**Kick-off: driverless reach truck, 1,600 kg**

Our customers are metalworking plants that keep parts in long steel bins. Their aisles are too narrow to turn a truck with such a bin, and they can't find drivers for the night shift. They need a battery reach truck that drives itself, travels in any direction, and stores and fetches these bins. We expect to build about 20 a year, each to order.

**The load**
- 1,600 kg, centred 900 mm ahead of the fork heel. Bins are 1,800 mm deep along the forks.
- A bin on the floor leaves an opening 100 mm high.
- Forks and attachments on site fit ISO 2328 class 2B.
- The forks reach out 2,090 mm.
- Bins are set down at up to 4,000 mm. Lifting from the floor to there takes 35 s at most.
- The blades stay level within 0.5 degrees at any load and height.

**The site**
- Aisles are 4 m wide. The truck stands across them: at most 3,650 mm long and 2,200 mm wide, over everything.
- Doorways are 2,400 mm high, and the truck passes them with a bin on board.
- Floors are dry but carry swarf. One wheel may stand 20 mm out of plane with the other three.
- The truck itself weighs 4,300 kg at most.

**Duty**
- 1.2 m/s with full load on the level.
- Three hours of work between charges. The chargers are 48 V.

**People**
- People walk in the same aisles. The truck must notice them on every side, and anyone must be able to stop it from either side. ISO 3691-4 applies.

Processes and suppliers are open.

The designer's answer:

**A load that hangs outside the wheels**

I measure x from the cabinet's back. The payload weighs 15.7 kN. With the forks fully out its centre is at x = 4,210, and that position governs the truck.

A truck without legs, held by a counterweight, is the first candidate. I look at it with the forks still drawn in. Within 3,650 mm, the 1,850 mm of fork leaves 1,800 for the body. With the front axle 400 behind the fork face, the body's weight acts about 0.7 m behind the axle. Some 1,000 kg of mast stands over the axle, so 3,300 kg x 0.7 m = 2,310 kg m holds 1,600 kg x 1.3 m = 2,080. A margin of 1.1 before the forks have even reached out is too little.

Two legs that reach forward beside the mast solve this. The front wheels stand at x = 2,845. The load still hangs 1,365 mm outside them, but the cabinet's weight now acts some 2.5 m behind them. I estimate a margin of 1.7 at full reach, still to be tested.

**Sideways instead of turning**

The truck alone, about 3.8 m across its corners, could just turn in a 4 m aisle, but not with a long bin across its forks. So it doesn't turn: all four wheel units steer 110 degrees each way, and it drives off sideways.

The rear units drive. Their motors stand upright on the steering axes, far higher than a leg, so they belong in the cabinet. Each gives 200 N m on a 150 mm radius, together 2.7 kN. Rolling at 2 % of 5,500 kg takes 1.1 kN.

Steering on the spot is worst at full reach, when nearly the whole weight rests on the front units. At 25 kN each, friction of 0.7 and a mean lever of 20 mm in the 80 mm tyres, it takes 350 N m. The gearmotor gives 2.39 N m x 250 x 0.81 = 480.

Four wheels on a rigid frame would leave one in the air over a 20 mm dip. The rear pair therefore sits on an axle that rocks on a 50 mm pin. Rubber buffers stop it at 0.95 degrees, which is 25 mm across the 1,540 track.

**Legs that are boxes and carry the rails**

Each leg is 360 wide and 340 high, with an inner wall of 12 mm, an outer one of 8 and a 25 mm seat for the wheel unit. Openings in its top are kept to hatches and hand holes, because an open channel twists. The mast's rails, rolled channels of 174 x 70 x 25, are welded to the inner walls.

**Moving the mast 2,090 mm**

The carriage runs on four 123 mm rollers, 650 apart. The payload alone puts 15.7 x 2,030 / 650 / 2 = 24.5 kN on each front roller; with mast and forks I estimate 35. A base of 400 would raise the payload's share to 35.

A hydraulic ram would be over 2.1 m long when closed, and only 720 mm lies between the cabinet's back and the carriage's wall. Two racks can run on along the legs, and their pinions need little room. The racks hang under the rails with their teeth down, so swarf doesn't settle in them. The motor gives 4.77 N m x 60 x 0.85 on a radius of 40.5, or 6 kN. Some 110 kN of roller load at 2 % takes 2.2.

**4 m of lift under a 2.4 m door**

Two stages as long as these would lift about 2,950 mm. To set down at 4,000 they would have to stand some 2.67 m high when closed. Three stages stay at 2,176.

A bin rides above the legs, so the forks must rise over 420 mm before the truck moves off. If the mast grew with them, it would strike the door. A separate ram therefore lifts the forks 1,450 within the closed mast. After that, two rams push the middle stage and chains draw the inner one, for another 3,000.

The single ram has 3,848 mm2 and the pair 3,927. The pair also carries the stages, so the single ram needs less pressure and moves first without a valve. Through the chains the payload loads the main rams with 31 kN. Stages and forks add an estimated 15, and 58 are available at 16 MPa, after 8 % for friction. The 18 L/min pump raises the forks at 150 mm/s.

Each stage's rollers stand 448 apart. The payload puts 15.7 x 1,141 / 448 / 2 = 20 kN on each, which calls for proper mast rollers of 107 mm in rolled channels.

**Keeping the blades level**

I estimate that mast, rollers and forks give up to 2.7 degrees at full load and height. Tilting the whole mast would correct it, but at 4 m it would also shift the bin by 190 mm. Instead the fork bars hang on a 40 mm pin, and two short rams push the lower bar 298 below it. They need 15.7 x 1,050 / 298 = 55 kN for the payload and have 83. Their strokes give 1.9 degrees down and 3.8 up, and an inclinometer controls them. It sits on an upright, so it can't feel the forks themselves bend: 7,850 N x 900² / (2 x 210,000 x 1.3 million) is 0.7 degrees in the blades, and the shanks add some 0.4. So the blades slope by 0.4 at the heel and 1.1 at the load's centre. The controller must add the mean of these from the lift pressure, which isn't provided for yet.

**Hose and cables across a gap that opens**

A cable chain would need a tray of about half the stroke, ending near x = 1,735, under the bin. A scissor folds to 260 mm between cabinet and mast. With three crossings instead of four, its bars would hang from the same top pins down into the leg. Eleven split clamps hold one hose and six cables on their way from cabinet to mast.

**Noticing people**

A laser scanner at each corner looks along two sides, 150 mm above the floor. A contact bumper runs round the back, the sides and the leg tips and stands 45 mm out, ahead of the scanners and their guards. It feels what stands in the narrow strip close to the truck that they can't see. The gap between the legs has no bumper, and no scanner looks into it, so the mast could crush someone against the cabinet as it comes back. Before release, safety scanners must watch this gap ahead of the mast and behind it, and stop reach, travel and lowering; where they can stand clear of forks and carriage has to be worked out. Sensors in the fork tips stop reach and travel. There is a stop button on each side.

**Plate, rolled channel and bought units**

Twenty trucks a year pay for no tooling. The frame, carriage and mast are laser-cut plate and sawn channel, welded: S355 where the load runs, S235 for skins. Apart from drilling and tapping, only seats that hold gears or pins in line are machined after welding, and for the rear axle's pin a welding jig does instead. The gears, the axle's pin and the sheaves' pins are 42CrMo4, and the hose clamps are sintered nylon. Motors, reducers, slewing rings, roller bearings, rams, chains, forks, battery and sensors are bought. The four steering drives are alike.

**Assembly and service**

The frame is welded and painted first. The rocking axle, the drive units and the front wheel units follow. The mast is built aside, pinned to its carriage, and rolled in from the leg tips with the scissor on it. The scissor's cabinet end, the front stops and the reach drive come next, then the cabinet's contents and the covers. The battery leaves through the rear opening on a stacker's forks. Fuses and contactors are just inside the side door.

**Check against the brief**

- Payload of 1,600 kg at 900 mm: to be tested, first for stability at full reach.
- Reach of 2,090: met. The fork face ends 65 mm ahead of the bumpers.
- Lift to 4,000: met, 4,515. Time: met by calculation, 26 s.
- 100 mm opening: met. The lowered blades lie between 15 and 65.
- ISO 2328 class 2B: met for the bars' heights and lips, not for locking. The upper bar has threads but no locking notches, so the forks and attachments on site can't lock on it. Before release it must get the standard's notches, and then those forks and attachments are to be tested, with sensors at their tips too.
- Level within 0.5 degrees: not met until the controller corrects for the forks' own bending; then to be tested. The stroke covers the estimated give.
- Length 3,290, width 1,990 and height 2,176: met. The free lift keeps that height with a bin on board. Carried at 450, bins up to 1,900 high pass the doors too.
- Own mass: met on paper. The drawn pieces add up to 3,880 kg, so the design figure is 3,900. That leaves 400 for chains, hoses and cables, and the first truck goes on the scales.
- 1.2 m/s: met by calculation, 1.3.
- 20 mm out of plane: met, 25.
- Swarf: to be tested on the polyurethane tyres and on the steering gears, which are guarded only round their pinions.
- Three hours: to be tested. 9.6 kWh allows a mean of 3.2 kW.
- 48 V charging: met for voltage, with a 48 V battery and contact plate. The customers must still tell us whether their chargers suit lithium iron phosphate and this plate.
- Noticing people on every side: not met between the legs; to be tested on the other sides, and above all between the legs once that gap is watched.
- Stopping it from either side: met, with a button on each.
- ISO 3691-4: not met while the gap between the legs is unwatched. The rest of it, and stopping distances: to be tested.

Weak spots: by my estimate, a push of 6 kN at the fork tips at full height lifts the empty truck's front wheels. With the forks above 500 mm the reach drive is therefore held to 3 kN, which leaves little for acceleration. The rails aren't machined, so the carriage keeps 0.8 mm of play on each side where they are tightest, and more elsewhere. There is no side shift; the truck itself must stop in the right place.

design.py (build123d, millimetres) builds the pieces and their assembly, and ends with product, the parts list, where each made piece names the folder of its shop programs. Its other words: bodies: what moves as one, the first standing still; joins: how the copies of a body hold; joints: a tree, each at 0 in the pose drawn; stops: copies that meet at the end of a range; loops: pins that close a linkage; couples: gears, screws, belts and cables; followers: pushed along until they touch; rolls: how it runs on the floor; cables: drawn only; order: each copy with the way it comes from, and how far; show: about six seconds of the product at work; along: threaded on before the wire is fixed; carries: the load of its use; yearly: how many are made in a year; spec: the ratings, loads, sizes and flows of such a product; drives: what moves each axis; tools: tool points with their payload. Part 1 of 6:

FILE: design.py
"""Driverless multidirectional reach truck for 1600 kg: four steered wheel units, 2090 of reach, three-stage mast, tilting forks."""
import math

from build123d import *


UP, DOWN, FORE, AFT, LEFT, RIGHT = (0, 0, 1), (0, 0, -1), (1, 0, 0), (-1, 0, 0), (0, 1, 0), (0, -1, 0)
SIDES = (-1, 1)  # copy 1 is on the right (-y), copy 2 on the left
PITCH = {3: 0.5, 4: 0.7, 5: 0.8, 6: 1, 8: 1.25, 10: 1.5, 12: 1.75, 14: 2, 16: 2, 20: 2.5, 22: 1.5}
LEAD = 0.8  # the chamfer of bores and shaft ends
CLEAR = {4: 4.5, 5: 5.5, 6: 6.6, 8: 9, 10: 11, 12: 13.5, 14: 15.5, 16: 17.5}
WASHERS = {6: (6.4, 12, 1.6), 10: (10.5, 20, 2), 14: (15, 28, 2.5)}  # ISO 7089
SHIM, THICK_SHIM = 1, 2  # nominal; each pack is chosen at assembly to take up what welding leaves

# Body
LENGTH, HALF_WIDTH, SKIRT = 3200, 950, 80
LEG_TOP, LEG_IN = 420, 590
CABINET, SIDE_TOP, ROOF, RIDGE, EAVES = 690, 1340, 1405, 330, 1075
REAR_ROUND, TIP_ROUND = 80, 60
WALL, INNER_WALL, BULKHEAD, DECK, SEAT = 8, 12, 15, 20, 25  # plate thicknesses
THIN, STANDOFF_HOLE, CLINCH_HOLE, PIVOT_HOLE = 3, 7.1, 6.4, 10.2
INSIDE, LEG_INSIDE, BULKHEAD_X = HALF_WIDTH - WALL, LEG_IN + INNER_WALL, CABINET - BULKHEAD
REAR_RECESS, TIP_RECESS, RECESS_TOP, LINER = 155, 185, 300, 4
EDGE_OUT, EDGE_HIGH = 45, 20  # the bumper runs all round, 17 ahead of the guards and 22 ahead of the scanners
CORNER_PLATE, CORNER_FLOOR = 20, SKIRT + EDGE_HIGH + 2  # what stands on the plates clears the bumper
CORNER_EDGE_SCREWS, CORNER_EDGE_WAY = (35, 137), 60
# Each scanner's axis lies so near both outer faces that the strip which it can't see ends under 70 ahead of the bumper; it scans 150 above the floor
SCANNER_IN, SCANNER_D, SCANNER_HIGH, SCANNER_TAIL, SCAN_Z, WINDOW_HIGH = 12, 70, 148, (100, 50), 150, 44
SCANNER_SCREWS, WINDOW_Z = [(SCANNER_IN + u, SCANNER_IN + u) for u in (0, 55)], SCAN_Z - CORNER_FLOOR - WINDOW_HIGH / 2
GUARD_LEG, GUARD_HIGH, GUARD_ROUND, GUARD_FLARE, GUARD_SHEET, GUARD_BAR = 132, 193, 40, 14, 3, 12
GUARD_HOOPS, GUARD_FOOT, GUARD_SCREW = (76, 106, 136), 62, (107, 17)
GUARD_FRAME = Pos(SCANNER_IN, SCANNER_IN) * Rot(0, 0, -GUARD_FLARE) * Pos(-GUARD_ROUND, 0) * Location(Plane.YZ)
GUARD_SCREWS = [tuple((GUARD_FRAME * Pos(GUARD_SCREW[0], 0, GUARD_SCREW[1])).position)[:2][::s] for s in SIDES]
SIDE_EDGE_SCREWS = [250 + 668 * k for k in range(5)]
REAR_EDGE_SCREWS, TIP_EDGE_SCREWS = (-700, 0, 700), (630, 725)
CHEVRON_X, CHEVRON_Z, CHEVRON_PITCH, CHEVRONS = 1848, 247, 120, 5
CHEVRON_HALF, CHEVRON_STROKE, CHEVRON_POINT = 80, 52, 58
RING_X, RING_Z = (325, 1747), 330  # lifting rings
RING_BOSS = [(0, 0), (24, 0), (25, 1), (25, WALL), (50, WALL), (50, 24), (49, 25), (0, 25)]
STOP_BUTTON, SOUNDER, PANEL_HOLE = (361, 1222), (629, 1242), 22.5
BUTTON_WELL, BUTTON_PLATE, STOP_COLLAR, PANEL_KEY = 68, 80, 1.5, (3.2, 13)  # IEC 60947-5-1 D22, for a panel of 1 to 6: here 4.5
DOOR_X, DOOR_Z, DOOR_GAP, DOOR_SHEET = (256, 654), (447, 1068), 3, 3
DOOR_PIVOT, DOOR_LUG, LATCH, CAM_THICK = (312, -932), 15, (613, 815), 5
HATCH_X, HATCH_Z, HATCH_GAP, HATCH_SHEET = (200, 590), (450, 910), 1, 4  # flush
HATCH_SCREWS = [(x, z) for x in (HATCH_X[0] + 14, HATCH_X[1] - 14) for z in (HATCH_Z[0] + 30, HATCH_Z[1] - 30)]
BACK_HALF, BACK_Z, COVER = 640, (450, 1030), 3  # rear service opening
BACK_SCREWS = [(y, z) for y in (-655, 0, 655) for z in (BACK_Z[0] - 15, BACK_Z[1] - 30) if y or z < BACK_Z[1] - 30]
BACK_HOOKS, HOOK_LIFT, PULLS, PULL_CUP, PULL_SCREWS = [(s * 660, 880) for s in SIDES], 16, [(s * 450, 760) for s in SIDES], (100, 40), [(-60, 0), (60, 0)]
FAN_AT, FAN_SCREWS = [(-300, 540), (300, 540)], [(u * 52.5, v * 52.5) for u in SIDES for v in SIDES]
CHARGE_Z, CHARGE_SCREWS = 250, (-110, 110)
LEG_COVERS = {"long": (745, 1925, 790), "short": (1930, 2380, 790), "wheel": (2385, 3020, 925)}  # from, to, outer edge
COVER_IN, COVER_RIM, LEG_RIB_X, WELL_X = 615, 22, 1190, 2562
# The legs are closed boxes but for these openings under the covers, which keeps the stress at the wheel seats' welds under 60 MPa
LAMP_HATCH, HAND_HOLES, HAND_HOLE, MOTOR_SLOT, RING_HATCH_X = (1250, 1900), (900, 2150), (160, 100), (2395, 110), 2605
LAMP_X = CHEVRON_X + ((CHEVRONS - 1) * CHEVRON_PITCH + CHEVRON_STROKE + CHEVRON_POINT) / 2
LAMP_BOARD, LAMP_Y, LAMP_PLUG, STANDOFF, BOARD = (620, 176), 903, 300, 16, 1.6
LAMP_POSTS = [(x, z) for x in (-300, -148, 0, 148, 300) for z in (-80, 80)] + [(s * 285, 0) for s in SIDES]
LAMP_SCREWS = [(LAMP_X + x, LAMP_Y - 18) for x in (-200, 200)]
HOOD_SHEET, HOOD_CHAMFER, LEDGE = 3, 50, 6
HOOD_SCREWS_Y, HOOD_RAIL_X, LEDGE_SCREW = (-750, -250, 250, 750), 655, 45
LIDAR_X, STAND_HIGH, BEACON, POST, PUCK, WHIP = 465, 85, (575, 0), (470, 800), (400, -780), (590, -780)
STAND_SCREWS = [(LIDAR_X + x, y) for x in (-45, 45) for y in (-95, 95)]
LIDAR_SCREWS = [(-35, -35), (35, 35), (-35, 35), (35, -35)]
SCREEN_AT, KEY_AT, ISOLATOR_AT, SCREEN = (0, 220), (260, 220), (-400, 220), (163, 129)  # across and down the slope
ISOLATOR_HOLE, ISOLATOR_SCREWS, ISOLATOR_STUDS, ISOLATOR_DEEP = 60, [(u * 32, v * 32) for u in SIDES for v in SIDES], (-22, 22), 83
REAR_LIDAR_Z, TIP_LIDAR_Z, LIDAR_WINDOW = 447, RECESS_TOP + SEAT, 73  # the sills of the windows in two corners; each lidar stands over a scanner's axis
LIDAR_PLUG, LIDAR_WAY, CORNER_LIDAR_SCREWS = (77, 20), 17, [(10, s * 24) for s in SIDES]  # the plug's end, behind the lidar and over its foot
FRONT_LAMP, COWL = (815, 1225), (555, 1235)

# Wheel units
REAR_X, FRONT_X, HALF_TRACK = 345, 2845, 770
DRIVE_WHEEL, DRIVE_WIDE, DRIVE_RIM = 300, 110, 230
LOAD_WHEEL, LOAD_WIDE, LOAD_RIM, TYRE_PRESS = 230, 80, 170, 0.24
FRONT_SEAT_Z, REAR_SEAT_Z, RING_SUNK = RECESS_TOP, 410, 4  # undersides, and the recess that centres each slewing ring
FRONT_RING_Z, REAR_RING_Z, OVER_RING = FRONT_SEAT_Z + RING_SUNK, REAR_SEAT_Z + RING_SUNK, SEAT - RING_SUNK
SLEW_OUT, SLEW_RACE, SLEW_BORE, SLEW_HIGH, SLEW_STEP = 270, 215, 160, 35, 5
SLEW_OUTER_PCD, SLEW_INNER_PCD, RING_SEAT, SEAT_OPENING = 243, 187, SLEW_OUT + 0.06, SLEW_BORE + 6
MODULE, GEAR_TEETH, PINION_TEETH, GEAR_WIDE, BACKLASH = 3, 95, 19, 25, 0.2
STEER_CENTRES = MODULE * (GEAR_TEETH + PINION_TEETH) / 2
GEAR_DROP = SLEW_HIGH + SLEW_STEP + GEAR_WIDE
STEER_NECK, STEER_SHAFT, STEER_RANGE = 66, 25, 110
STEER_SCREWS = [(u * 32, v * 56) for u in SIDES for v in SIDES]
STEER_SENSOR, FLAG, FLAG_WIDE, FLAG_SHEET, FLAG_SCREWS = 145, (110, 151), 16, 4, (118, 130)  # the switch sees the flag at 2, and not the teeth at 6
SWITCH_LONG, SWITCH_GAP = 78, 2
STEER_SWITCH_Z = SWITCH_LONG + SWITCH_GAP + FLAG_SHEET - SLEW_HIGH - SLEW_STEP
STEER_KEY, STEER_KEY_SUNK = (25, 8, 7), 4  # DIN 6885
STEER_KEYWAY = (STEER_KEY[1], STEER_SHAFT / 2 + 3.3)
MESH_GUARD_X, MESH_GUARD_HALF, MESH_GUARD_DEEP, MESH_GUARD_SHEET, MESH_GUARD_SCREW = (-29, 42), 56, 86, 2, 72  # from the pinion
GEAR_SPIGOT = [(SLEW_BORE / 2 - 0.03, GEAR_WIDE), (SLEW_BORE / 2 - 0.03, GEAR_WIDE + 4), (SLEW_BORE / 2 - 1, GEAR_WIDE + 5), (0, GEAR_WIDE + 5)]
WEB_THICK, WEB_SCREWS, LOAD_AXLE = 40, (-57, -19, 19, 57), 40
BEARING_OUT, BEARING_WIDE, WHEEL_GAP, BEARING_SUNK = 80, 18, 3, 3  # 6208 with C4 clearance, as the tyre's band closes the hub's seats
HUB_WEB, HUB_PILOT, HUB_PCD = (10, 30), 60, 90
PIVOT_Z, PIVOT_PIN, BOSS_HALF, BOSS_BORE, BUSH_FLANGE, BUSH_LONG = 510, 50, 83, 60, 5, 45
BEAM_IN, BEAM_TOP, PIN_SCREWS = BOSS_HALF + BUSH_FLANGE + SHIM + 0.2, 610, (-38, 38)
PIVOT_PLAY = 0.2  # the welding jig holds the two beams' seats in line within this
BUFFER_Y, BUFFER_D, BUFFER_HIGH = 520, 50, 27
AXLE_WEB_HALF = 690  # the webs run on over the slewing rings

# Reach
REACH, RAIL_X, RAIL_Z, GREASE_X, GREASE_HOLE = 2090, (60, 2860), 267, 1055, 25  # the forks' faces end 65 beyond the bumpers
REACH_ENDS = (-5, REACH + 10)  # where the buffers are met
REACH_OVERRUN = 20  # the scissor can follow so far while the front buffers give
RAIL_HIGH, RAIL_WIDE, RAIL_WALL = 174, 70, 25
RAIL_TOP, RAIL_BOTTOM = RAIL_Z + RAIL_HIGH / 2, RAIL_Z - RAIL_HIGH / 2
TUNNEL_TOP = RAIL_TOP + DECK
REACH_ROLLER, REACH_ROLLER_WIDE, REACH_ROLLERS_X = 123, 42, (90, 740)  # 35 kN on a front roller at the rated load
STOP_LONG, STOP_THICK, STOP_SCREWS = 50, 68, (-24, 24)
REACH_BUFFER, BUFFER_STUD, BUFFER_OUT, REAR_BUFFER = (50, 45), 15, 44, (443, 470)  # each gives 6 under the laden mast at full speed
STOP_X = REACH_ROLLERS_X[1] + REACH_ENDS[1] + (REACH_ROLLER + STOP_LONG) / 2 + REACH_BUFFER[1]
SLED_Y, SLED_PLATE, SLED_X, SLED_Z, SLED_WALL_X = 480, 25, (40, 1060), (75, 345), 720
PINCH_ROLLER, PINCH_BORE, PINCH_WIDE, PINCH_SHOULDER = 40, 17, 21, 32  # NATR17
PINCH_PLAY, PAD_PLAY = 0.5, 0.8  # set where the rolled and welded rails are tightest
PINCH = [(x, RAIL_Z + s * (RAIL_HIGH / 2 - RAIL_WALL - PINCH_ROLLER / 2 - PINCH_PLAY)) for x, s in ((215, -1), (610, 1))]  # the rear one bears below, the front one above
PADS_X, PAD_Z, PAD_SCREWS, PAD_SUNK = (130, 715), RAIL_BOTTOM + RAIL_WALL / 2, (-20, 20), 8
REACH_TEETH, RACK_TEETH, RACK_WIDE, RACK_HIGH = 27, 234, 30, 30
RACK_RELIEF = 8  # clears the rail's lower seam, a fillet of 6 along its whole length
SHAFT_X, SHAFT_D, SHAFT_Y, PILLOW_HIGH, PILLOW_Y, PILLOW_BOLTS, PILLOW_SLOT = 620, 40, (5, 586), 49.2, 445, 137, (17, 21)  # UCP208
RACK_PITCH = math.pi * MODULE
SHAFT_Z = RAIL_BOTTOM - RACK_HIGH + MODULE - MODULE * REACH_TEETH / 2
RACK_X, RACK_LONG = SHAFT_X - 5.5 * RACK_PITCH, RACK_TEETH * RACK_PITCH
RACK_SCREWS, RACK_SCREW_DOWN = [RACK_LONG / 2 + 355 * k for k in range(-3, 4)], 14
PINION_HUB, PINION_HUB_D = 24, 66
KEY_WIDE, KEY_HIGH, KEY_LONG, KEYWAY_DEEP = 12, 8, 45, 5  # DIN 6885
REACH_KEYWAY = (KEY_WIDE, SHAFT_D / 2 + 3.3)
KEYS_AT = (30, SHAFT_Y[1] - SHAFT_Y[0] - 28)
REACH_MOTOR_SCREWS = [(u * 55, v * 82) for u in SIDES for v in SIDES]

# Mast
MAST_X, MAST_HALF, MAST_FOOT, MAST_TOP = 979, 430, 100, 2170
CHANNEL, FLANGE, CHANNEL_WALL = 148, 60, 20
STAGE_STEP, STAGE_IN, STAGE_FOOT = 14, 65, 110
OUTER, MIDDLE, INNER = [(MAST_X + k * STAGE_STEP, MAST_HALF - k * STAGE_IN) for k in range(3)]  # each channel's middle and back
OUTER_BACK, MIDDLE_BACK, INNER_BACK = [x - CHANNEL / 2 for x, y in (OUTER, MIDDLE, INNER)]
MAIN_LIFT, FREE_LIFT = 1500, 1450
MAST_ROLLER, MAST_ROLLER_WIDE, MAST_JOURNAL, STUB_SHOULDER, STUB_LONG = 107.2, 36, 50, 5, 30  # 23 kN on each at the rated load
THRUST_PLAY, THRUST_SUNK, STAGE_STOP = 0.3, 2, (-44, 2156)
THRUST_PAD = STAGE_IN - CHANNEL_WALL - STUB_SHOULDER - STUB_LONG - SHIM - THRUST_PLAY
STAGE_ROLLERS_Z, FORK_ROLLERS_Z = (156, 604), (160, 645)
SHEAR_PIN, SHEAR_PINS, PIN_HEAD, PIN_LOCK = 25, [(MAST_X, z) for z in (160, 440)], (60, 8), 21  # they take the mast's moment, and the bolts only clamp
MAST_BOLTS = [(MAST_X + x, z) for x in (-35, 35) for z in (235, 365)]
LUG_BOLT, LUG_THICK, CHEEK_TOP, GREASE_PLUG_Z = (872, 660), 20, 715, 2095
BOX_X, BOX_HALF, BOX_Z, BOX_PLATE = 702, 470, (1690, 2152), 20
RAM_X, RAM_Y, RAM_ROD, RAM_BARREL, RAM_TOP = 850, 365, 50, 70, 1800
TIE, YOKE_Z, INNER_FOOT_Z, INNER_TIE_Z = 40, 2120, 200, 850
MIDDLE_TIE_X, MIDDLE_TIE_SHEET, MIDDLE_TIE_HIGH, MIDDLE_TIES_Z = 812, 12, 150, (525, 1690)
MIDDLE_TIE_Y = MIDDLE[1] - FLANGE + MIDDLE_TIE_SHEET
SHEAVE_X, SHEAVE_Y, SHEAVE_Z, SHEAVE_WIDE, SHEAVE_PIN, CHAIN_R = 815, 250, 2030, 42, 35, 54
SHEAVE_CHEEK, SHEAVE_GAP, CHAIN = 15, SHEAVE_WIDE + 2 * SHIM + 0.4, 15  # leaf chain LH1044
ANCHOR_THREAD, ANCHOR_CLEVIS, ANCHOR_NUT = 120, 40, 15
MAIN_TAKE_UP, FREE_TAKE_UP = 40, 20  # at each end of a chain: together over 3 % of its length
MAST_HOSE, PULLEY_R, PULLEY_WIDE, PULLEY_GROOVE = 14, 68, 28, 20  # thermoplastic mast hose SAE 100R18, DN8, 21 MPa, least bend radius 50
PULLEY_PLAY = 1.5  # along its pin
TILT_HOSE, MAST_CABLE = 10, 8  # the same in DN5, least radius 30; the two lie side by side in the grooves
FREE_X, FREE_ROD, FREE_BARREL, FREE_TOP, FREE_LUG_Z = 940, 70, 90, 1120, 1020
FREE_SHEAVE_Z, CROSSHEAD_HALF, CROSSHEAD_WIDE, CROSSHEAD_HIGH, CROSSHEAD_SCREWS = 1200, 60, 90, 140, (-26, 26)
KEEPER_R, KEEPER_SHEET = CHAIN_R + CHAIN / 2 + 3.5, 4  # nearer to the chains than the sheaves' flanges are high
SOCKET, SOCKET_DEEP = FREE_ROD + 0.06, 47  # the ram stands in it, so that one chain alone can't tip the crosshead: 120 MPa at the rated load
FREE_CHAIN_Y, FREE_RAM_Z = CROSSHEAD_HALF + SHEAVE_WIDE / 2, FREE_SHEAVE_Z + KEEPER_R - CROSSHEAD_HIGH + SOCKET_DEEP
FREE_LUG_SCREWS = [(FREE_X - 62, y) for y in (-28, 28)]
MAIN_PULLEY_Y, FREE_PULLEY_Y = SHEAVE_Y - SHEAVE_GAP / 2 - SHEAVE_CHEEK - PULLEY_WIDE / 2 - 0.2, CROSSHEAD_HALF + SHEAVE_WIDE + PULLEY_WIDE / 2 + 0.2
# Three split clamps over the inner stage's foot keep hoses and cable taut on their pulleys
RAM_CLAMP, TWIN_CLAMPS = (SHEAVE_X + PULLEY_R, MAIN_PULLEY_Y), [(SHEAVE_X + PULLEY_R, -MAIN_PULLEY_Y), (FREE_X - PULLEY_R, -FREE_PULLEY_Y)]
FOOT_CLAMP_UP, FOOT_CLAMP_WIDE, FOOT_CLAMP_THICK, FOOT_CLAMP_SCREWS, TWIN_PITCH = 115, 60, 15, (-20, 20), 12
WASHER_THICK = 6
EARS = [(0, -42), (0, 42)]  # the two screws of each small unit
REACH_ENCODER, LIFT_ENCODER, CAMERA, LOAD_SENSOR, FORK_MODULE = (590, 350), (1025, 0), (1090, 0), (1095, 120), (1090, -120)
CHAIN_SWITCHES = [(1046, s * FREE_CHAIN_Y) for s in SIDES]
VALVE_BLOCK, JUNCTION_BOX = (778, MAIN_PULLEY_Y), (778, -MAIN_PULLEY_Y)
HOME_X = 600  # two switches see a step in the carriage's sides over the last 10 of its way in
REACH_SWITCHES = [(HOME_X, s * (SLED_Y + SLED_PLATE / 2)) for s in SIDES]

# Fork carriage, ISO 2328 class 2B
FORK_BACK, FORK_Z, FORK_THICK, FORK_WIDE, FORK_LONG, FORK_Y = 1170, 15, 50, 125, 1800, 330
FORK_PLACES = (200, 265, FORK_Y)  # the narrowest enters a EUR pallet
BAR_THICK, BAR_HIGH, BAR_HALF, BAR_SPAN, BAR_CLEAR, LIP, LIP_HIGH = 40, 100, 450, 407, 152, 16, 13
LIP_ANGLE = 20
LIP_FOOT, BAR_BOTTOM = LIP + LIP_HIGH * math.tan(math.radians(LIP_ANGLE)), FORK_Z + BAR_CLEAR
BAR_TOP, BAR_X = BAR_BOTTOM + BAR_SPAN, FORK_BACK - BAR_THICK
BAR_END_SCREWS, FORK_LOCK_X, HOOK_TOP, HOOK_PLAY = (32, 76), 10, 36, 1.5
CARRIAGE_Y, CARRIAGE_PLATE, ANCHOR_BAR_Z = INNER[1] - STAGE_IN, 25, 290
ROLLER_PLATE_Z, END_PLATE_Z = (115, 685), (160, 660)
TIP_SENSOR, TIP_SENSOR_X, TIP_SENSOR_SCREWS, TIP_POCKET, TIP_ROOF = (45, 24, 10), FORK_THICK + FORK_LONG - 88, (-12, 12), 30, 6
FORK_GROOVE, FORK_WAY = 7, (1130, 380)  # for the tip sensor's cable, which is potted in; where it passes the uprights
# Bars and forks swing on a pin behind the upper bar, and two short rams push the lower one: about 2 degrees down and 4 up, against 2.7 of give at full load and height
TILT_X, TILT_Z, TILT_PIN, TILT_BORE, TILT_FLANGE, TILT_PLAY, TILT_RANGE = 1070, 520, 40, 48, 4, 0.5, (-2, 4)
UPRIGHT_Y, UPRIGHT_GAP = CARRIAGE_Y - 2 * CARRIAGE_PLATE - TILT_FLANGE - TILT_PLAY, 5
GUSSET_X, GUSSET_LONG, GUSSET_HIGH, GUSSET_TOE, GUSSET_SNIPE = BAR_X + 6, 80, 75, 15, 10
TILT_RAM_Y, TILT_RAM_Z, TILT_ROD, TILT_BARREL, TILT_LONG, TILT_DOME, TILT_STROKE = 168, 222, 60, 78, 90, 300, (-10, 20)  # 30 kN and 10.6 MPa each at the rated load
TILT_SEAT_X, TILT_BASE, TILT_GLAND, TILT_PAD, TILT_SENSOR = 1015, 20, 25, 6, (1085, 430)
TILT_WAY = (FREE_X + PULLEY_R - (MAST_HOSE - TILT_HOSE) / 2, (PULLEY_GROOVE - TILT_HOSE - 1) / 2 - FREE_PULLEY_Y)
LOAD_CENTRE, PAYLOAD = 900, 1600

# Scissor
CELLS, SCISSOR_X, SCISSOR_Z, CELL, SCISSOR_BAR, BAR_WIDE, BAR_SHEET = 4, 725, 1120, 65, 610, 45, 8
SCISSOR_LOW = SCISSOR_Z - math.sqrt(SCISSOR_BAR**2 - CELL**2)
SCISSOR_HIGH = SCISSOR_Z - math.sqrt(SCISSOR_BAR**2 - (CELL + (REACH_ENDS[1] + REACH_OVERRUN) / CELLS) ** 2)
GUIDE_Y, GUIDE_SHEET, GUIDE_SCREWS = 620, 5, [(668, z) for z in (480, 815, 1150)]
OUTER_BAR_Y, INNER_BAR_Y = GUIDE_Y - 0.3, GUIDE_Y - 0.3 - BAR_SHEET - 1.2
BUSH_SEAT, SLEEVE_FLANGE, LOOP = 14, 2.5, 57
GUIDE_ROLLER, GUIDE_ROLLER_BORE, GUIDE_ROLLER_FLANGE, GUIDE_ROLLER_PLAY = 18, 10.1, 26, 0.4  # its play is the same in the slot and along its sleeve
# The clamps stand at the bars' quarter points, where their feet stay midway between the crossing bars
CLIP_AT, CLIP_HIGH, CLIP_LONG, CLIP_POST, CLIP_OFFSET, CLIP_CAP, CLIP_PINCH = SCISSOR_BAR / 4, 93, 20, 12, 18, 12, 0.4
CLIP_PEG, PEG_HOLE, CLIP_NUT, CLIP_SCREWS, CLIP_FACE = 7, 4.2, 5, (7, 87), INNER_BAR_Y - BAR_SHEET
CLAMPS = {"Hose clamp": (0, 100), "Long hose clamp": (OUTER_BAR_Y - INNER_BAR_Y, 110), "End hose clamp": (GUIDE_Y - CLIP_FACE, 120)}  # foot, screw
CABINET_CLAMP, MAST_CLAMP, CHEEK_CLAMP, GUIDE_TOP = (722, 1165), (990, 1165), (785, 560), 1190
SCISSOR_LINES = {"hose": (MAST_HOSE, 582), **{name: (7, 569 - 9 * k) for k, name in enumerate(("U", "V", "W", "feedback", "signal", "safety"))}}  # diameter, y
LINES_TOP, LINES_X, TO_CHEEK = SCISSOR_Z + 130, CHEEK_CLAMP[0] - CLIP_OFFSET, MAST_HALF + SHIM - CLIP_FACE  # where they cross to the mast and fall behind it, and their step in y

# Inside the cabinet
SHELF, SHELF_SCREWS = 10, [(REAR_X + x * (BEAM_IN + DECK / 2), y) for x in SIDES for y in (-570, 570)]
SHELF_TOP = BEAM_TOP + SHELF
BATTERY_AT, BATTERY, SKID, BATTERY_PLUG = (270, -230), (400, 600, 300), 50, (-110, 18)
BATTERY_SCREWS = [(u * 140, v * 318) for u in SIDES for v in SIDES]
PUMP_AT, PUMP_SCREWS = (270, 330), [(u * 195, v * 170) for u in SIDES for v in SIDES]
PANEL_Y, PANEL_Z, PANEL_SHEET, PANEL_RAIL = (-910, 700), (730, 1330), 8, 15
PANEL_X = BULKHEAD_X - PANEL_RAIL - PANEL_SHEET
PANEL_SCREWS = [(y, z) for y in (-850, -610, 0, 610) for z in (PANEL_Z[0] + 15, PANEL_Z[1] - 15)]
CABLE_BARS_Z, CABLE_POSTS_Y, CABLE_POST, CABLE_BAR = (930, 1118), (-670, 0, 670), 120, 10  # the harness is tied to these
UNITS = {  # width, height, depth, and each copy's middle (y, z)
    "Navigation computer": (220, 130, 70, [(-540, 1215)]),
    "Network switch": (90, 130, 50, [(-350, 1215)]),
    "Vehicle controller": (170, 130, 45, [(-190, 1215)]),
    "Safety controller": (180, 130, 75, [(110, 1215)]),
    "Steering drive": (90, 130, 45, [(-600, 1020), (-480, 1020), (480, 1020), (600, 1020)]),
    "Reach drive": (110, 130, 55, [(330, 1020)]),
    "Converter": (190, 130, 55, [(-280, 1020)]),
    "Terminal block": (200, 130, 45, [(50, 1020)]),
    "Traction drive": (140, 110, 65, [(-510, 850), (510, 850)]),
    "Pump controller": (170, 110, 80, [(320, 850)]),
    "Main fuse": (50, 110, 45, [(-875, 850)]),  # fuses and contactors stand just inside the door
    "Control fuse": (40, 110, 40, [(-815, 850)]),
    "Charge fuse": (50, 110, 45, [(-760, 850)]),
    "Contactor": (70, 110, 70, [(-865, 1020), (-705, 1020), (-785, 1020)]),  # two for the drives, one for charging
    "Precharge unit": (90, 110, 45, [(-200, 850)]),
    "Bus bar block": (130, 110, 45, [(90, 850)]),
}
OUTPUT_AT, OUTPUT_BOARD = (340, 1215), (150, 90)
OUTPUT_POSTS = [(x, v * 38) for x in (-68, 13, 68) for v in SIDES]
OUTPUT_PLUGS = [(26 * k, 34 * s) for s in (1, -1) for k in range(-2, 3)][:-1]
LEG_WAY, RIB_WAY, TUNNEL_WAY, SLED_WAY, ENCODER_WAY = (860, 350), (772, 345), (100, 0), (0, 270), (532, REACH_ENCODER[1])  # the middles of the cable ways
TRIMS = {  # each way's width, height and corner, and its plate
    "Leg trim": (90, 80, 20, BULKHEAD),
    "Cowl trim": (100, 32, 12, BULKHEAD),
    "Rib trim": (270, 80, 25, WALL),
    "Tunnel trim": (60, 300, 25, DECK),
    "Carriage trim": (600, 70, 30, DECK),
}
GROMMETS = {"Recess grommet": (30, LINER), "Seat grommet": (30, SEAT), "Plate grommet": (30, DECK)}  # hole and plate
SCANNER_WAY, SIDE_EDGE_WAY, REAR_EDGE_WAY, TIP_EDGE_WAY = 112, 600, 100, (3150, 680)


# Features that many pieces share


def outline(*corners, mode=Mode.ADD):
    """A polygon in the sketch; a third number rounds that corner."""
    face = Face(Wire.make_polygon([c[:2] for c in corners]))
    for x, y, radius in (c for c in corners if len(c) > 2 and c[2]):
        face = face.fillet_2d(radius, [face.vertices().sort_by_distance((x, y, 0))[0]])
    add(face, mode=mode)


def both_halves(*corners, axis=0):
    """Corners of one half of an outline, with their mirror images across the line where that coordinate is 0."""
    return [*corners, *(tuple(-v if k == axis else v for k, v in enumerate(c)) for c in corners[::-1])]


def panel(x0, x1, y0, y1, radius=0, mode=Mode.ADD):
    outline((x0, y0, radius), (x1, y0, radius), (x1, y1, radius), (x0, y1, radius), mode=mode)


def window(x0, x1, y0, y1, radius):
    panel(x0, x1, y0, y1, radius, Mode.SUBTRACT)


def cable_way(trim, x, y):
    wide, high, radius, _ = TRIMS[trim]
    window(x - wide / 2, x + wide / 2, y - high / 2, y + high / 2, radius)


def keyway(wide, reach, mode=Mode.SUBTRACT):
    panel(0, reach, -wide / 2, wide / 2, mode=mode)


def holes(d, points):
    with Locations(*points):
        Circle(d / 2, mode=Mode.SUBTRACT)


def slot(wide, a, b, mode=Mode.SUBTRACT):
    run = Vector(b) - Vector(a)
    with Locations((Vector(a) + Vector(b)) / 2):
        SlotCenterToCenter(run.length, wide, rotation=math.degrees(math.atan2(run.Y, run.X)), mode=mode)


def circle_of(pcd, count, start=0):
    return [(pcd / 2 * math.cos(a), pcd / 2 * math.sin(a)) for a in (math.radians(start + 360 * k / count) for k in range(count))]


def about(centre, points):
    return [(centre[0] + x, centre[1] + y) for x, y in points]


def aim(at, way, x=None):
    """The place whose z points that way."""
    return Location(Plane(origin=at, z_dir=way, x_dir=x or (FORE if abs(Vector(way).X) < 0.5 else LEFT)))


def block(x0, x1, y0, y1, z0, z1, radius=0, mode=Mode.ADD):
    with BuildSketch(Plane.XY.offset(z0)) as plan:
        panel(x0, x1, y0, y1, radius)
    extrude(plan.sketch, z1 - z0, mode=mode)


def rod(d, at, way, length, mode=Mode.ADD):
    with Locations(aim(at, way)):
        Cylinder(d / 2, length, align=(Align.CENTER, Align.CENTER, Align.MIN), mode=mode)


def bore(d, at, way, length):
    rod(d, at, way, length, Mode.SUBTRACT)


def turn(profile, place=Location(), mode=Mode.ADD):
    """Revolves (radius, z) corners about the z of a place."""
    with BuildSketch(Plane.XZ) as half:
        outline(*profile)
    revolve(place * half.sketch, Axis(place.position, Plane(place).z_dir), mode=mode)


def blind_thread(d, at, way, deep):
    """A tapped hole, with the drill three pitches deeper and its point."""
    core, floor = (d - PITCH[d]) / 2, deep + 3 * PITCH[d]
    turn([(0, 0), (d / 2, 0), (d / 2, deep), (core, deep), (core, floor), (0, floor + core * math.tan(math.radians(31)))], aim(at, way), Mode.SUBTRACT)


def countersink(d, at, way, thick, sunk=0):
    """For ISO 10642; sunk: how far its head lies under the face."""
    top, hole = 1.12 * d + sunk, CLEAR[d] / 2
    turn([(0, 0), (top, 0), (hole, top - hole), (hole, thick), (0, thick)], aim(at, way), Mode.SUBTRACT)


def mouth(d, at, way):
    """The lead-in of a bore."""
    turn([(0, 0), (d / 2 + LEAD, 0), (d / 2, LEAD), (0, LEAD)], aim(at, way), Mode.SUBTRACT)


def mouths(d, long):
    mouth(d, (0, 0, 0), UP)
    mouth(d, (0, 0, long), DOWN)


def tap(taps):
    """The tapped holes of a bought unit: (d, at, way, depth) each."""
    for d, at, way, deep in taps:
        bore(d, at, way, deep)


def ring(inside, outside, z0, z1, edge=0.5):
    """The section of a ring with broken edges."""
    a, b = inside / 2, outside / 2
    return [(a + edge, z0), (b - edge, z0), (b, z0 + edge), (b, z1 - edge), (b - edge, z1), (a + edge, z1), (a, z1 - edge), (a, z0 + edge)]


def pin(d, z0, z1, edge=1):
    return [(0, z0), (d / 2 - edge, z0), (d / 2, z0 + edge), (d / 2, z1 - edge), (d / 2 - edge, z1), (0, z1)]


def revolved(profile):
    with BuildPart() as piece:
        turn(profile)
    return piece.part


def fold(plane, a, b, angle, radius, thick):
    """Bends sheet that lies on plane, along its edge a-b, up by a positive angle. Gives the flange's plane: x along the edge, y away from the bend."""
    start, end = plane.from_local_coords(a), plane.from_local_coords(b)
    edge = Plane(start, x_dir=end - start, z_dir=plane.z_dir)
    axis = Axis(start + edge.z_dir * (thick + radius if angle > 0 else -radius), edge.x_dir * math.copysign(1, angle))
    revolve(Face(Wire.make_polygon([start, end, end + edge.z_dir * thick, start + edge.z_dir * thick])), axis, abs(angle))
    spin = Axis((0, 0, 0), axis.direction)
    return Plane(axis.position + (start - axis.position).rotate(spin, abs(angle)), x_dir=edge.x_dir, z_dir=edge.z_dir.rotate(spin, abs(angle)))


def strip(thick, radius, *line):
    """The section of bent sheet, whose metal lies to the left of a line."""
    ways = [(Vector(b) - Vector(a)).normalized() for a, b in zip(line, line[1:])]
    near, far = [], []
    for point, before, after in zip(line, ways[:1] + ways, ways + ways[-1:]):
        mitre = Vector(UP).cross(before + after) * (thick / (1 + before.dot(after)))
        bend = round(before.cross(after).Z, 6)
        near.append((*point, bend and radius + thick * (bend > 0)))
        far.append((point[0] + mitre.X, point[1] + mitre.Y, bend and radius + thick * (bend < 0)))
    outline(*near, *far[::-1])


def gear(teeth):
    """An involute spur gear of 20 degrees with a tooth on +x."""
    pitch, pressure = MODULE * teeth / 2, math.radians(20)
    base, root, tip = pitch * math.cos(pressure), pitch - 1.25 * MODULE, pitch + MODULE

    def flank(r, side, k):
        roll = math.acos(min(base / r, 1))
        half = (math.pi * MODULE / 2 - BACKLASH) / (2 * pitch) + math.tan(pressure) - pressure - math.tan(roll) + roll
        return Vector(r, 0).rotate(Axis.Z, math.degrees(side * half) + 360 * k / teeth)

    edges, low = [], max(base, root)
    for k in range(teeth):
        rise, fall = ([flank(r, side, k) for r in (low, (low + tip) / 2, tip)] for side in SIDES)
        edges += [Edge.make_three_point_arc(*rise), Edge.make_line(rise[2], fall[2]), Edge.make_three_point_arc(*fall[::-1]), Edge.make_line(flank(root, 1, k), flank(root, -1, k + 1))]
        if base > root:
            edges += [Edge.make_line(flank(root, -1, k), rise[0]), Edge.make_line(fall[0], flank(root, 1, k))]
    add(Face(Wire(edges)))


def chevron(x, z, play=0):
    h, s, p = CHEVRON_HALF - play, CHEVRON_STROKE - 1.3 * play, CHEVRON_POINT
    return [(x + 1.8 * play, z - h, 5), (x + s + 0.7 * play, z - h, 5), (x + s + p, z, 5), (x + s + 0.7 * play, z + h, 5), (x + 1.8 * play, z + h, 5), (x + p + 1.3 * play, z, 5)]


def leg_cover_screws(kind):
    x0, x1, outer = LEG_COVERS[kind]
    count = 3 if kind == "long" else 2
    return [(x0 + 40 + (x1 - x0 - 80) * k / (count - 1), y) for k in range(count) for y in (COVER_IN + 11, outer - 11)]


def unit_screws(name):
    wide, high = UNITS[name][:2]
    return [(s * (wide / 2 - 12), s * (high / 2 + 7)) for s in SIDES]


SLEW_OUTER_SCREWS, SLEW_INNER_SCREWS = circle_of(SLEW_OUTER_PCD, 6, 30), circle_of(SLEW_INNER_PCD, 6)
RIDGE_SET = 2 * HOOD_SHEET * math.tan(math.radians(22.5))  # from the ridge's sharp corner to its bend
SLOPE = Plane((RIDGE, 0, ROOF), x_dir=RIGHT, z_dir=(-1, 0, 1))  # the hood's sloping face; y runs up it


# The welded frame


def side_wall(side):
    """One plate for cabinet side and leg, bent round the rear corner and the leg's tip."""
    tip = LENGTH - TIP_ROUND
    with BuildPart() as wall:
        with BuildSketch():
            outline((REAR_ROUND, RECESS_TOP), (REAR_RECESS, RECESS_TOP, 4), (REAR_RECESS, SKIRT), (LENGTH - TIP_RECESS, SKIRT), (LENGTH - TIP_RECESS, RECESS_TOP, 4),
                    (tip, RECESS_TOP), (tip, LEG_TOP), (CABINET, LEG_TOP), (CABINET, SIDE_TOP), (RIDGE, SIDE_TOP),
                    (REAR_ROUND + 15, SIDE_TOP - RIDGE + REAR_ROUND + 15), (REAR_ROUND + 5, EAVES), (REAR_ROUND, EAVES))
            for k in range(CHEVRONS):
                outline(*chevron(CHEVRON_X + k * CHEVRON_PITCH, CHEVRON_Z), mode=Mode.SUBTRACT)
            holes(50.4, [(x, RING_Z) for x in RING_X])
            holes(BUTTON_WELL, [STOP_BUTTON, SOUNDER] if side < 0 else [STOP_BUTTON])
            holes(5, [(x, SKIRT + EDGE_HIGH / 2) for x in SIDE_EDGE_SCREWS])
            holes(7, [(SIDE_EDGE_WAY, SKIRT + EDGE_HIGH / 2)])
            window(*(DOOR_X + DOOR_Z if side < 0 else HATCH_X + HATCH_Z), 10)
        extrude(amount=WALL)
        spans = [(RECESS_TOP, REAR_LIDAR_Z), (REAR_LIDAR_Z + LIDAR_WINDOW, EAVES)] if side < 0 else [(RECESS_TOP, EAVES)]
        back = [fold(Plane.XY, (REAR_ROUND, a), (REAR_ROUND, b), 90, REAR_ROUND - WALL, WALL) for a, b in spans][0]
        with BuildSketch(back):
            panel(0, EAVES - RECESS_TOP, 0, REAR_RECESS - REAR_ROUND)
        extrude(amount=WALL)
        spans = [(LEG_TOP, TIP_LIDAR_Z + LIDAR_WINDOW), (TIP_LIDAR_Z, RECESS_TOP)] if side > 0 else [(LEG_TOP, RECESS_TOP)]
        front = [fold(Plane.XY, (tip, a), (tip, b), 90, TIP_ROUND - WALL, WALL) for a, b in spans][0]
        with BuildSketch(front):
            start, brow, foot = HALF_WIDTH - TIP_ROUND, LEG_TOP - RECESS_TOP, LEG_TOP - SKIRT
            outline((0, 0), (brow, 0), (brow, TIP_RECESS - TIP_ROUND, 4), (foot, TIP_RECESS - TIP_ROUND), (foot, start - LEG_INSIDE), (0, start - LEG_INSIDE))
            holes(5, [(foot - EDGE_HIGH / 2, start - y) for y in TIP_EDGE_SCREWS])
            holes(7, [(foot - EDGE_HIGH / 2, start - TIP_EDGE_WAY[1])])
        extrude(amount=WALL)
        if side < 0:
            mirror(about=Plane.XY, mode=Mode.REPLACE)
    return wall.part


def make_side_wall_right():
    return side_wall(-1)


def make_side_wall_left():
    return side_wall(1)


def make_rear_wall():
    half = HALF_WIDTH - REAR_RECESS
    with BuildPart() as wall:
        with BuildSketch():
            panel(-half, half, SKIRT, EAVES)
            window(-BACK_HALF, BACK_HALF, *BACK_Z, 15)
            holes(6, BACK_SCREWS + [(y, CHARGE_Z) for y in CHARGE_SCREWS])
            holes(8, BACK_HOOKS)
            holes(5, [(y, SKIRT + EDGE_HIGH / 2) for y in REAR_EDGE_SCREWS])
            holes(7, [(REAR_EDGE_WAY, SKIRT + EDGE_HIGH / 2)])
            window(-70, 70, CHARGE_Z - 20, CHARGE_Z + 20, 10)
        extrude(amount=WALL)
    return wall.part


def make_bulkhead():
    with BuildPart() as plate:
        with BuildSketch():
            outline(*both_halves((SLED_Y - 10, 335), (SLED_Y - 10, RAIL_TOP), (LEG_IN, RAIL_TOP), (LEG_IN, TUNNEL_TOP), (LEG_INSIDE, TUNNEL_TOP), (LEG_INSIDE, SKIRT), (INSIDE, SKIRT), (INSIDE, SIDE_TOP), (HALF_WIDTH - HOOD_CHAMFER, ROOF)))
            for s in SIDES:
                cable_way("Leg trim", s * LEG_WAY[0], LEG_WAY[1])
            cable_way("Cowl trim", *COWL)
            holes(8, GUIDE_SCREWS)
            holes(10, both_halves(REAR_BUFFER))
            holes(PANEL_HOLE, [FRONT_LAMP])
        extrude(amount=BULKHEAD)
    return plate.part


def make_leg_wall():
    with BuildPart() as plate:
        with BuildSketch():
            outline((WALL, SKIRT), (LENGTH, SKIRT), (LENGTH, LEG_TOP), (CABINET, LEG_TOP), (CABINET, TUNNEL_TOP), (WALL, TUNNEL_TOP))
            holes(8, [(RACK_X + x, RAIL_BOTTOM - RACK_SCREW_DOWN) for x in RACK_SCREWS])
            holes(12, [(STOP_X, RAIL_Z + v) for v in STOP_SCREWS])
            holes(GREASE_HOLE, [(GREASE_X, RAIL_Z)])
        extrude(amount=INNER_WALL)
    return plate.part


def make_leg_top():
    end, (_, front, wide), (tail, half) = LENGTH - WALL, LEG_COVERS["wheel"], (MOTOR_SLOT[0], MOTOR_SLOT[1] / 2)
    near, narrow, run = COVER_IN + COVER_RIM, LEG_COVERS["long"][2] - COVER_RIM, (HAND_HOLE[0] - HAND_HOLE[1]) / 2
    reach = wide - COVER_RIM - HALF_TRACK
    with BuildPart() as plate:
        with BuildSketch():
            outline((CABINET, LEG_INSIDE), (end, LEG_INSIDE), (end, INSIDE, TIP_ROUND - WALL), (CABINET, INSIDE))
            window(*LAMP_HATCH, near, narrow, 40)
            for x in HAND_HOLES:
                slot(HAND_HOLE[1], *[(x + u * run, narrow - HAND_HOLE[1] / 2) for u in SIDES])
            with Locations((0, HALF_TRACK)):
                outline(*both_halves((tail, half, 20), (RING_HATCH_X, half, 25), (RING_HATCH_X, reach, 45), (front - COVER_RIM, reach, 30), axis=1), mode=Mode.SUBTRACT)
            holes(6, [p for kind in LEG_COVERS for p in leg_cover_screws(kind)])
            holes(CLEAR[5], LAMP_SCREWS)
        extrude(amount=WALL)
    return plate.part


def make_leg_floor():
    with BuildPart() as plate:
        with BuildSketch():
            panel(CABINET, WELL_X + WALL, LEG_INSIDE, INSIDE)
            holes(30, [(x, HALF_TRACK) for x in (1100, 2000)])
        extrude(amount=WALL)
    return plate.part


def make_leg_rib():
    with BuildPart() as plate:
        with BuildSketch():
            panel(LEG_INSIDE, INSIDE, SKIRT + WALL, LEG_TOP - WALL)
            cable_way("Rib trim", *RIB_WAY)
        extrude(amount=WALL)
    return plate.part


def make_well_wall():
    with BuildPart() as plate:
        with BuildSketch():
            panel(LEG_INSIDE, INSIDE, SKIRT + WALL, FRONT_SEAT_Z)
        extrude(amount=WALL)
    return plate.part


def steering_holes(x, y, way):
    """Where slewing ring, gearmotor, guard and sensor go on a seat; way: the side of the pinion along x. The rear motors lie across."""
    holes(CLEAR[10], about((x, y), SLEW_OUTER_SCREWS))
    holes(SEAT_OPENING, [(x, y)])
    holes(STEER_NECK, [(x + way * STEER_CENTRES, y)])
    holes(8, about((x + way * STEER_CENTRES, y), [p[::-way] for p in STEER_SCREWS]))
    holes(6, [(x + way * STEER_CENTRES, y + s * MESH_GUARD_SCREW) for s in SIDES])
    holes(12, [(x - way * STEER_SENSOR, y)])


def ring_seat(x, y):
    """The recess under a seat. It and the bore for the gearmotor's neck hold the gears' centres."""
    bore(RING_SEAT, (x, y, 0), UP, RING_SUNK)
    mouth(RING_SEAT, (x, y, 0), UP)


def wheel_seat(side):
    end = LENGTH - WALL
    with BuildPart() as plate:
        with BuildSketch():
            outline((WELL_X, LEG_INSIDE), (end, LEG_INSIDE), (end, INSIDE, TIP_ROUND - WALL), (WELL_X, INSIDE))
            steering_holes(FRONT_X, HALF_TRACK, -1)
            holes(30, [(LENGTH - SCANNER_WAY, HALF_WIDTH - SCANNER_WAY), TIP_EDGE_WAY])
        extrude(amount=SEAT)
        ring_seat(FRONT_X, HALF_TRACK)
        if side < 0:
            mirror(about=Plane.XZ, mode=Mode.REPLACE)
    return plate.part


def make_wheel_seat_right():
    return wheel_seat(-1)


def make_wheel_seat_left():
    return wheel_seat(1)


def channel(high, wide, wall, length):
    """A rolled channel along z with its back on y = 0, open to -y."""
    with BuildSketch() as section:
        outline(*both_halves((high / 2, 0), (high / 2, -wide), (high / 2 - wall, -wide), (high / 2 - wall, -wall)))
    extrude(section.sketch, length)


def make_reach_rail():
    with BuildPart() as rail:
        channel(RAIL_HIGH, RAIL_WIDE, RAIL_WALL, RAIL_X[1] - RAIL_X[0])
        bore(GREASE_HOLE, (0, 0, GREASE_X - RAIL_X[0]), RIGHT, RAIL_WALL)
    return rail.part


def make_tunnel_roof():
    with BuildPart() as plate:
        with BuildSketch():
            panel(WALL, BULKHEAD_X, -LEG_IN, LEG_IN)
            holes(10, [(REAR_X, s * BUFFER_Y) for s in SIDES])
            cable_way("Tunnel trim", *TUNNEL_WAY)
            holes(5, about(REACH_ENCODER, EARS))
            holes(12, REACH_SWITCHES)
            holes(30, [ENCODER_WAY])
        extrude(amount=DECK)
    return plate.part


def make_pivot_beam():
    with BuildPart() as plate:
        with BuildSketch():
            panel(-LEG_IN, LEG_IN, TUNNEL_TOP, BEAM_TOP)
            holes(PIVOT_PIN, [(0, PIVOT_Z)])
            holes(8, [(y, PIVOT_Z) for y in PIN_SCREWS])
            holes(110, [(y, 490) for y in (-420, -230, 230, 420)])
        extrude(amount=DECK)
        mouth(PIVOT_PIN, (0, PIVOT_Z, DECK), DOWN)
        for y in sorted({y for x, y in SHELF_SCREWS}):
            blind_thread(10, (y, BEAM_TOP, DECK / 2), RIGHT, 20)
    return plate.part

def liner(size):
    with BuildPart() as sheet:
        with BuildSketch():
            strip(LINER, LINER, (WALL, size), (size, size), (size, WALL))
        extrude(amount=RECESS_TOP - SKIRT)
    return sheet.part


def make_rear_liner():
    return liner(REAR_RECESS)


def make_tip_liner():
    return liner(TIP_RECESS)


def corner_plate(size):
    """Flush with both walls; the bumper's corner is screwed to its edges."""
    level = SKIRT + EDGE_HIGH / 2 - CORNER_FLOOR + CORNER_PLATE
    with BuildPart() as plate:
        with BuildSketch():
            outline((0, 0, SCANNER_IN), (size, 0), (size, size, LINER), (0, size))
            window(CORNER_EDGE_WAY - 10, CORNER_EDGE_WAY + 10, -10, 20, 5)
            holes(CLEAR[5], GUARD_SCREWS + SCANNER_SCREWS)
        extrude(amount=CORNER_PLATE)
        for u in CORNER_EDGE_SCREWS:
            blind_thread(5, (u, 0, level), LEFT, 9)
            blind_thread(5, (0, u, level), FORE, 9)
    return plate.part


def make_rear_corner_plate():
    return corner_plate(REAR_RECESS)


def make_tip_corner_plate():
    return corner_plate(TIP_RECESS)


def make_recess_roof():
    size = REAR_RECESS + LINER
    with BuildPart() as plate:
        with BuildSketch():
            outline((WALL, WALL, REAR_ROUND - WALL), (size, WALL), (size, size, 2 * LINER), (WALL, size))
            holes(30, [(SCANNER_WAY, SCANNER_WAY)])
        extrude(amount=LINER)
    return plate.part


def make_ring_boss():
    with BuildPart() as boss:
        turn(RING_BOSS)
        bore(20, (0, 0, 0), UP, RING_BOSS[-1][1])
    return boss.part


def make_button_plate():
    """The floor of a well in the side wall, thin enough for a 22 mm device."""
    with BuildPart() as plate:
        with BuildSketch():
            Circle(BUTTON_PLATE / 2)
            holes(PANEL_HOLE, [(0, 0)])
            keyway(*PANEL_KEY)
        extrude(amount=THIN)
    return plate.part


def flat_bar(length, wide, thick, d=0, at=()):
    """A bar along x, centred, with tapped holes along its middle."""
    with BuildPart() as bar:
        with BuildSketch():
            Rectangle(length, wide)
            if d:
                holes(d, [(x, 0) for x in at])
        extrude(amount=thick)
    return bar.part


def make_panel_rail():
    return flat_bar(PANEL_Y[1] - PANEL_Y[0], 30, PANEL_RAIL, 8, sorted({y - sum(PANEL_Y) / 2 for y, z in PANEL_SCREWS}))


def make_hood_rail():
    return flat_bar(1700, 2 * (BULKHEAD_X - HOOD_RAIL_X), 10, 6, HOOD_SCREWS_Y)


def make_hood_ledge():
    corner = Vector(WALL, EAVES + WALL - HOOD_SHEET * math.sqrt(2))
    with BuildPart() as ledge:
        with BuildSketch():
            strip(LEDGE, LEDGE, (corner.X + 45, corner.Y + 45), (corner.X, corner.Y), (WALL, BACK_Z[1] + 10))
        extrude(amount=780, both=True)
        for y in HOOD_SCREWS_Y:
            at = SLOPE.from_local_coords((y, LEDGE_SCREW - RIDGE * math.sqrt(2), -HOOD_SHEET))
            bore(6, (at.X, at.Z, y), (1, -1, 0), LEDGE)
    return ledge.part


def make_hatch_frame():
    (x0, x1), (z0, z1) = HATCH_X, HATCH_Z
    with BuildPart() as frame:
        with BuildSketch():
            panel(x0 + 0.2, x1 - 0.2, z0 + 0.2, z1 - 0.2, 10)
            window(x0 + 28, x1 - 28, z0 + 15, z1 - 15, 10)
            holes(5, HATCH_SCREWS)
        extrude(amount=WALL)
    return frame.part


def make_door_lug():
    with BuildPart() as lug:
        with BuildSketch():
            outline((-20, -10), (20, -10), (20, 13, 10), (-20, 13, 10))
            holes(8, [(0, 0)])
        extrude(amount=DOOR_LUG)
    return lug.part


def make_door_stop():
    return flat_bar(16, 60, WALL - DOOR_SHEET)


def make_door_strike():
    return flat_bar(18, 40, 1.5)


def make_hose_cowl():
    with BuildPart() as cowl:
        with BuildSketch():
            strip(THIN, THIN, (0, 22), (0, 0), (38, 0), (58, -20))
        extrude(amount=58, both=True)
    return cowl.part


# Covers


def hood_flanges(plane, x0, x1, drop, rear_skew=0, front_skew=0):
    """The chamfered sides of one face of the hood, between two x of its plane."""
    angle = math.atan2(drop, HOOD_CHAMFER)
    back = 2 * HOOD_SHEET * math.tan(angle / 2)
    long, edge = math.hypot(drop, HOOD_CHAMFER) - back - 5, HALF_WIDTH - HOOD_CHAMFER - back
    for s in SIDES:
        (a, start), (b, end) = ((x0, rear_skew), (x1, front_skew))[::s]
        with BuildSketch(fold(plane, (a, s * edge), (b, s * edge), -math.degrees(angle), HOOD_SHEET, HOOD_SHEET)) as flange:
            outline((0, 0), (x1 - x0, 0), (x1 - x0 - end, long), (start, long))
        extrude(flange.sketch, HOOD_SHEET)
    return edge


def make_hood():
    """Roof and slope are one sheet; its origin lies under the roof's face."""
    drop, rear, front, relief = ROOF - SIDE_TOP, RIDGE + RIDGE_SET, BULKHEAD_X - 1, 885
    slope_long, slope_drop = RIDGE * math.sqrt(2) - RIDGE_SET - 7, drop / math.sqrt(2)
    with BuildPart() as hood:
        edge = hood_flanges(Plane.XY, rear + 2, front, drop)
        with BuildSketch():
            outline(*both_halves((rear, relief), (rear + 2, relief), (rear + 2, edge), (front, edge), axis=1))
            holes(CLEAR[6], [(HOOD_RAIL_X, y) for y in HOOD_SCREWS_Y])
            holes(CLINCH_HOLE, STAND_SCREWS)
            holes(PANEL_HOLE, [BEACON, POST, PUCK, WHIP, (LIDAR_X - 100, 0)])
        extrude(amount=HOOD_SHEET)
        flange = fold(Plane.XY, (rear, -relief), (rear, relief), -45, HOOD_SHEET, HOOD_SHEET)
        slope = Plane(flange.from_local_coords((relief, 0)), x_dir=flange.y_dir, z_dir=flange.z_dir)
        edge = hood_flanges(slope, 2, slope_long, slope_drop, slope_drop - 4, slope_drop - 4)
        with BuildSketch(slope):
            outline(*both_halves((0, relief), (2, relief), (2, edge), (slope_long, edge), axis=1))
            holes(CLEAR[6], [(RIDGE * math.sqrt(2) - LEDGE_SCREW - RIDGE_SET, y) for y in HOOD_SCREWS_Y])
            screen, key, isolator = [(down - RIDGE_SET, -y) for y, down in (SCREEN_AT, KEY_AT, ISOLATOR_AT)]
            holes(PANEL_HOLE, [screen, key])
            holes(ISOLATOR_HOLE, [isolator])
            holes(CLEAR[5], about(isolator, ISOLATOR_SCREWS))
        extrude(amount=HOOD_SHEET)
    return hood.part


def make_sensor_stand():
    with BuildPart() as stand:
        with BuildSketch(Plane.YZ):
            strip(LINER, LINER, *both_halves((-115, 0), (-68, 0), (-68, STAND_HIGH - LINER)))
        extrude(amount=68, both=True)
        for x, y in STAND_SCREWS:
            bore(CLEAR[5], (x - LIDAR_X, y, 0), UP, LINER)
        for x, y in LIDAR_SCREWS:
            bore(CLEAR[6], (x, y, STAND_HIGH), DOWN, LINER)
    return stand.part


def make_door():
    with BuildPart() as door:
        with BuildSketch():
            panel(DOOR_X[0] + DOOR_GAP, DOOR_X[1] - DOOR_GAP, DOOR_Z[0] + DOOR_GAP, DOOR_Z[1] - DOOR_GAP, 8)
            holes(PANEL_HOLE, [LATCH])
        extrude(amount=DOOR_SHEET)
    return door.part


def make_door_block():
    with BuildPart() as pivot:
        with BuildSketch():
            outline((-18, -15), (18, -15), (18, 13, 10), (-18, 13, 10))
            holes(PIVOT_HOLE, [(0, 0)])
        extrude(amount=WALL)
    return pivot.part


def make_latch_cam():
    with BuildPart() as cam:
        with BuildSketch():
            panel(-12, 56, -12, 12, 8)
            window(-4.15, 4.15, -4.15, 4.15, 0)
        extrude(amount=CAM_THICK)
    return cam.part


def make_side_hatch():
    middle, grip = sum(HATCH_X) / 2, HATCH_Z[1] - 24
    with BuildPart() as hatch:
        with BuildSketch():
            panel(HATCH_X[0] + HATCH_GAP, HATCH_X[1] - HATCH_GAP, HATCH_Z[0] + HATCH_GAP, HATCH_Z[1] - HATCH_GAP, 9)
            slot(11, (middle - 50, grip), (middle + 50, grip))  # for the fingertips
        extrude(amount=HATCH_SHEET)
        for x, z in HATCH_SCREWS:
            countersink(5, (x, z, 0), UP, HATCH_SHEET)
    return hatch.part


def make_rear_cover():
    with BuildPart() as cover:
        with BuildSketch():
            panel(-BACK_HALF - 40, BACK_HALF + 40, BACK_Z[0] - 30, BACK_Z[1] + 25, 15)
            holes(CLEAR[6], BACK_SCREWS)
            for y, z in BACK_HOOKS:  # keyholes: it hangs on these until it is lifted
                slot(10.4, (y, z - 0.2), (y, z - HOOK_LIFT))
                holes(18, [(y, z - HOOK_LIFT)])
            for y, z in PULLS:
                window(y - PULL_CUP[0] / 2 - 0.5, y + PULL_CUP[0] / 2 + 0.5, z - PULL_CUP[1] / 2 - 0.5, z + PULL_CUP[1] / 2 + 0.5, 6)
                holes(CLINCH_HOLE, about((y, z), PULL_SCREWS))
            for y, z in FAN_AT:
                holes(CLEAR[4], about((y, z), FAN_SCREWS))
                for k in range(-3, 4):
                    slot(7, (y - 38, z + 13 * k), (y + 38, z + 13 * k))
                for k in range(6):
                    slot(7, (y - 110, 900 + 16 * k), (y + 110, 900 + 16 * k))
        extrude(amount=COVER)
    return cover.part


def leg_cover(kind, grip=None):
    x0, x1, outer = LEG_COVERS[kind]
    with BuildPart() as cover:
        with BuildSketch():
            panel(x0, x1, COVER_IN, outer, 8)
            holes(CLEAR[6], leg_cover_screws(kind))
            if grip:
                slot(11, (grip - 50, 740), (grip + 50, 740))
        extrude(amount=COVER)
    return cover.part


def make_long_leg_cover():
    return leg_cover("long", 1140)


def make_short_leg_cover():
    return leg_cover("short", 2310)


def make_wheel_cover():
    return leg_cover("wheel")


def make_scanner_guard():
    """Two braced frames, joined by three hoops round a scanner's body; only their far posts cross its beam. The first lies on XY, with z inward and y up."""
    t, bar, far, high = GUARD_SHEET, GUARD_BAR, GUARD_LEG, GUARD_HIGH
    low, post, brow, top = 2 * t, far - 10, GUARD_HOOPS[0], GUARD_HOOPS[-1] + bar
    with BuildPart() as guard:
        bent = [fold(Plane.XY, (0, z), (0, z + bar), 90 + 2 * GUARD_FLARE, GUARD_ROUND - t, t) for z in GUARD_HOOPS][0]
        for plane, up in ((Plane.XY, 1), (Plane(bent.from_local_coords((-brow, 0, t)), x_dir=bent.y_dir, z_dir=-bent.z_dir), -1)):
            with BuildSketch(plane):
                outline((GUARD_FOOT, low), (far, low), (far, high), (2 * bar, high, 10), (bar, top), (0, top), (0, brow), (2 * bar, brow), (post, high - 3 * bar, 3), (post, low + bar, 3), (GUARD_FOOT, low + bar))
                outline((2 * bar, brow + 1.5 * bar, 3), (post - bar, high - bar, 3), (3 * bar, high - bar, 3), (2 * bar, top, 3), mode=Mode.SUBTRACT)
            extrude(amount=t)
            with BuildSketch(fold(plane, (post, low), (GUARD_FOOT, low), 90 * up, t, t)):
                panel(0, post - GUARD_FOOT, 0, 22)
                holes(CLINCH_HOLE, [(post - GUARD_SCREW[0], GUARD_SCREW[1] - 2 * t)])
            extrude(amount=t)
    return guard.part
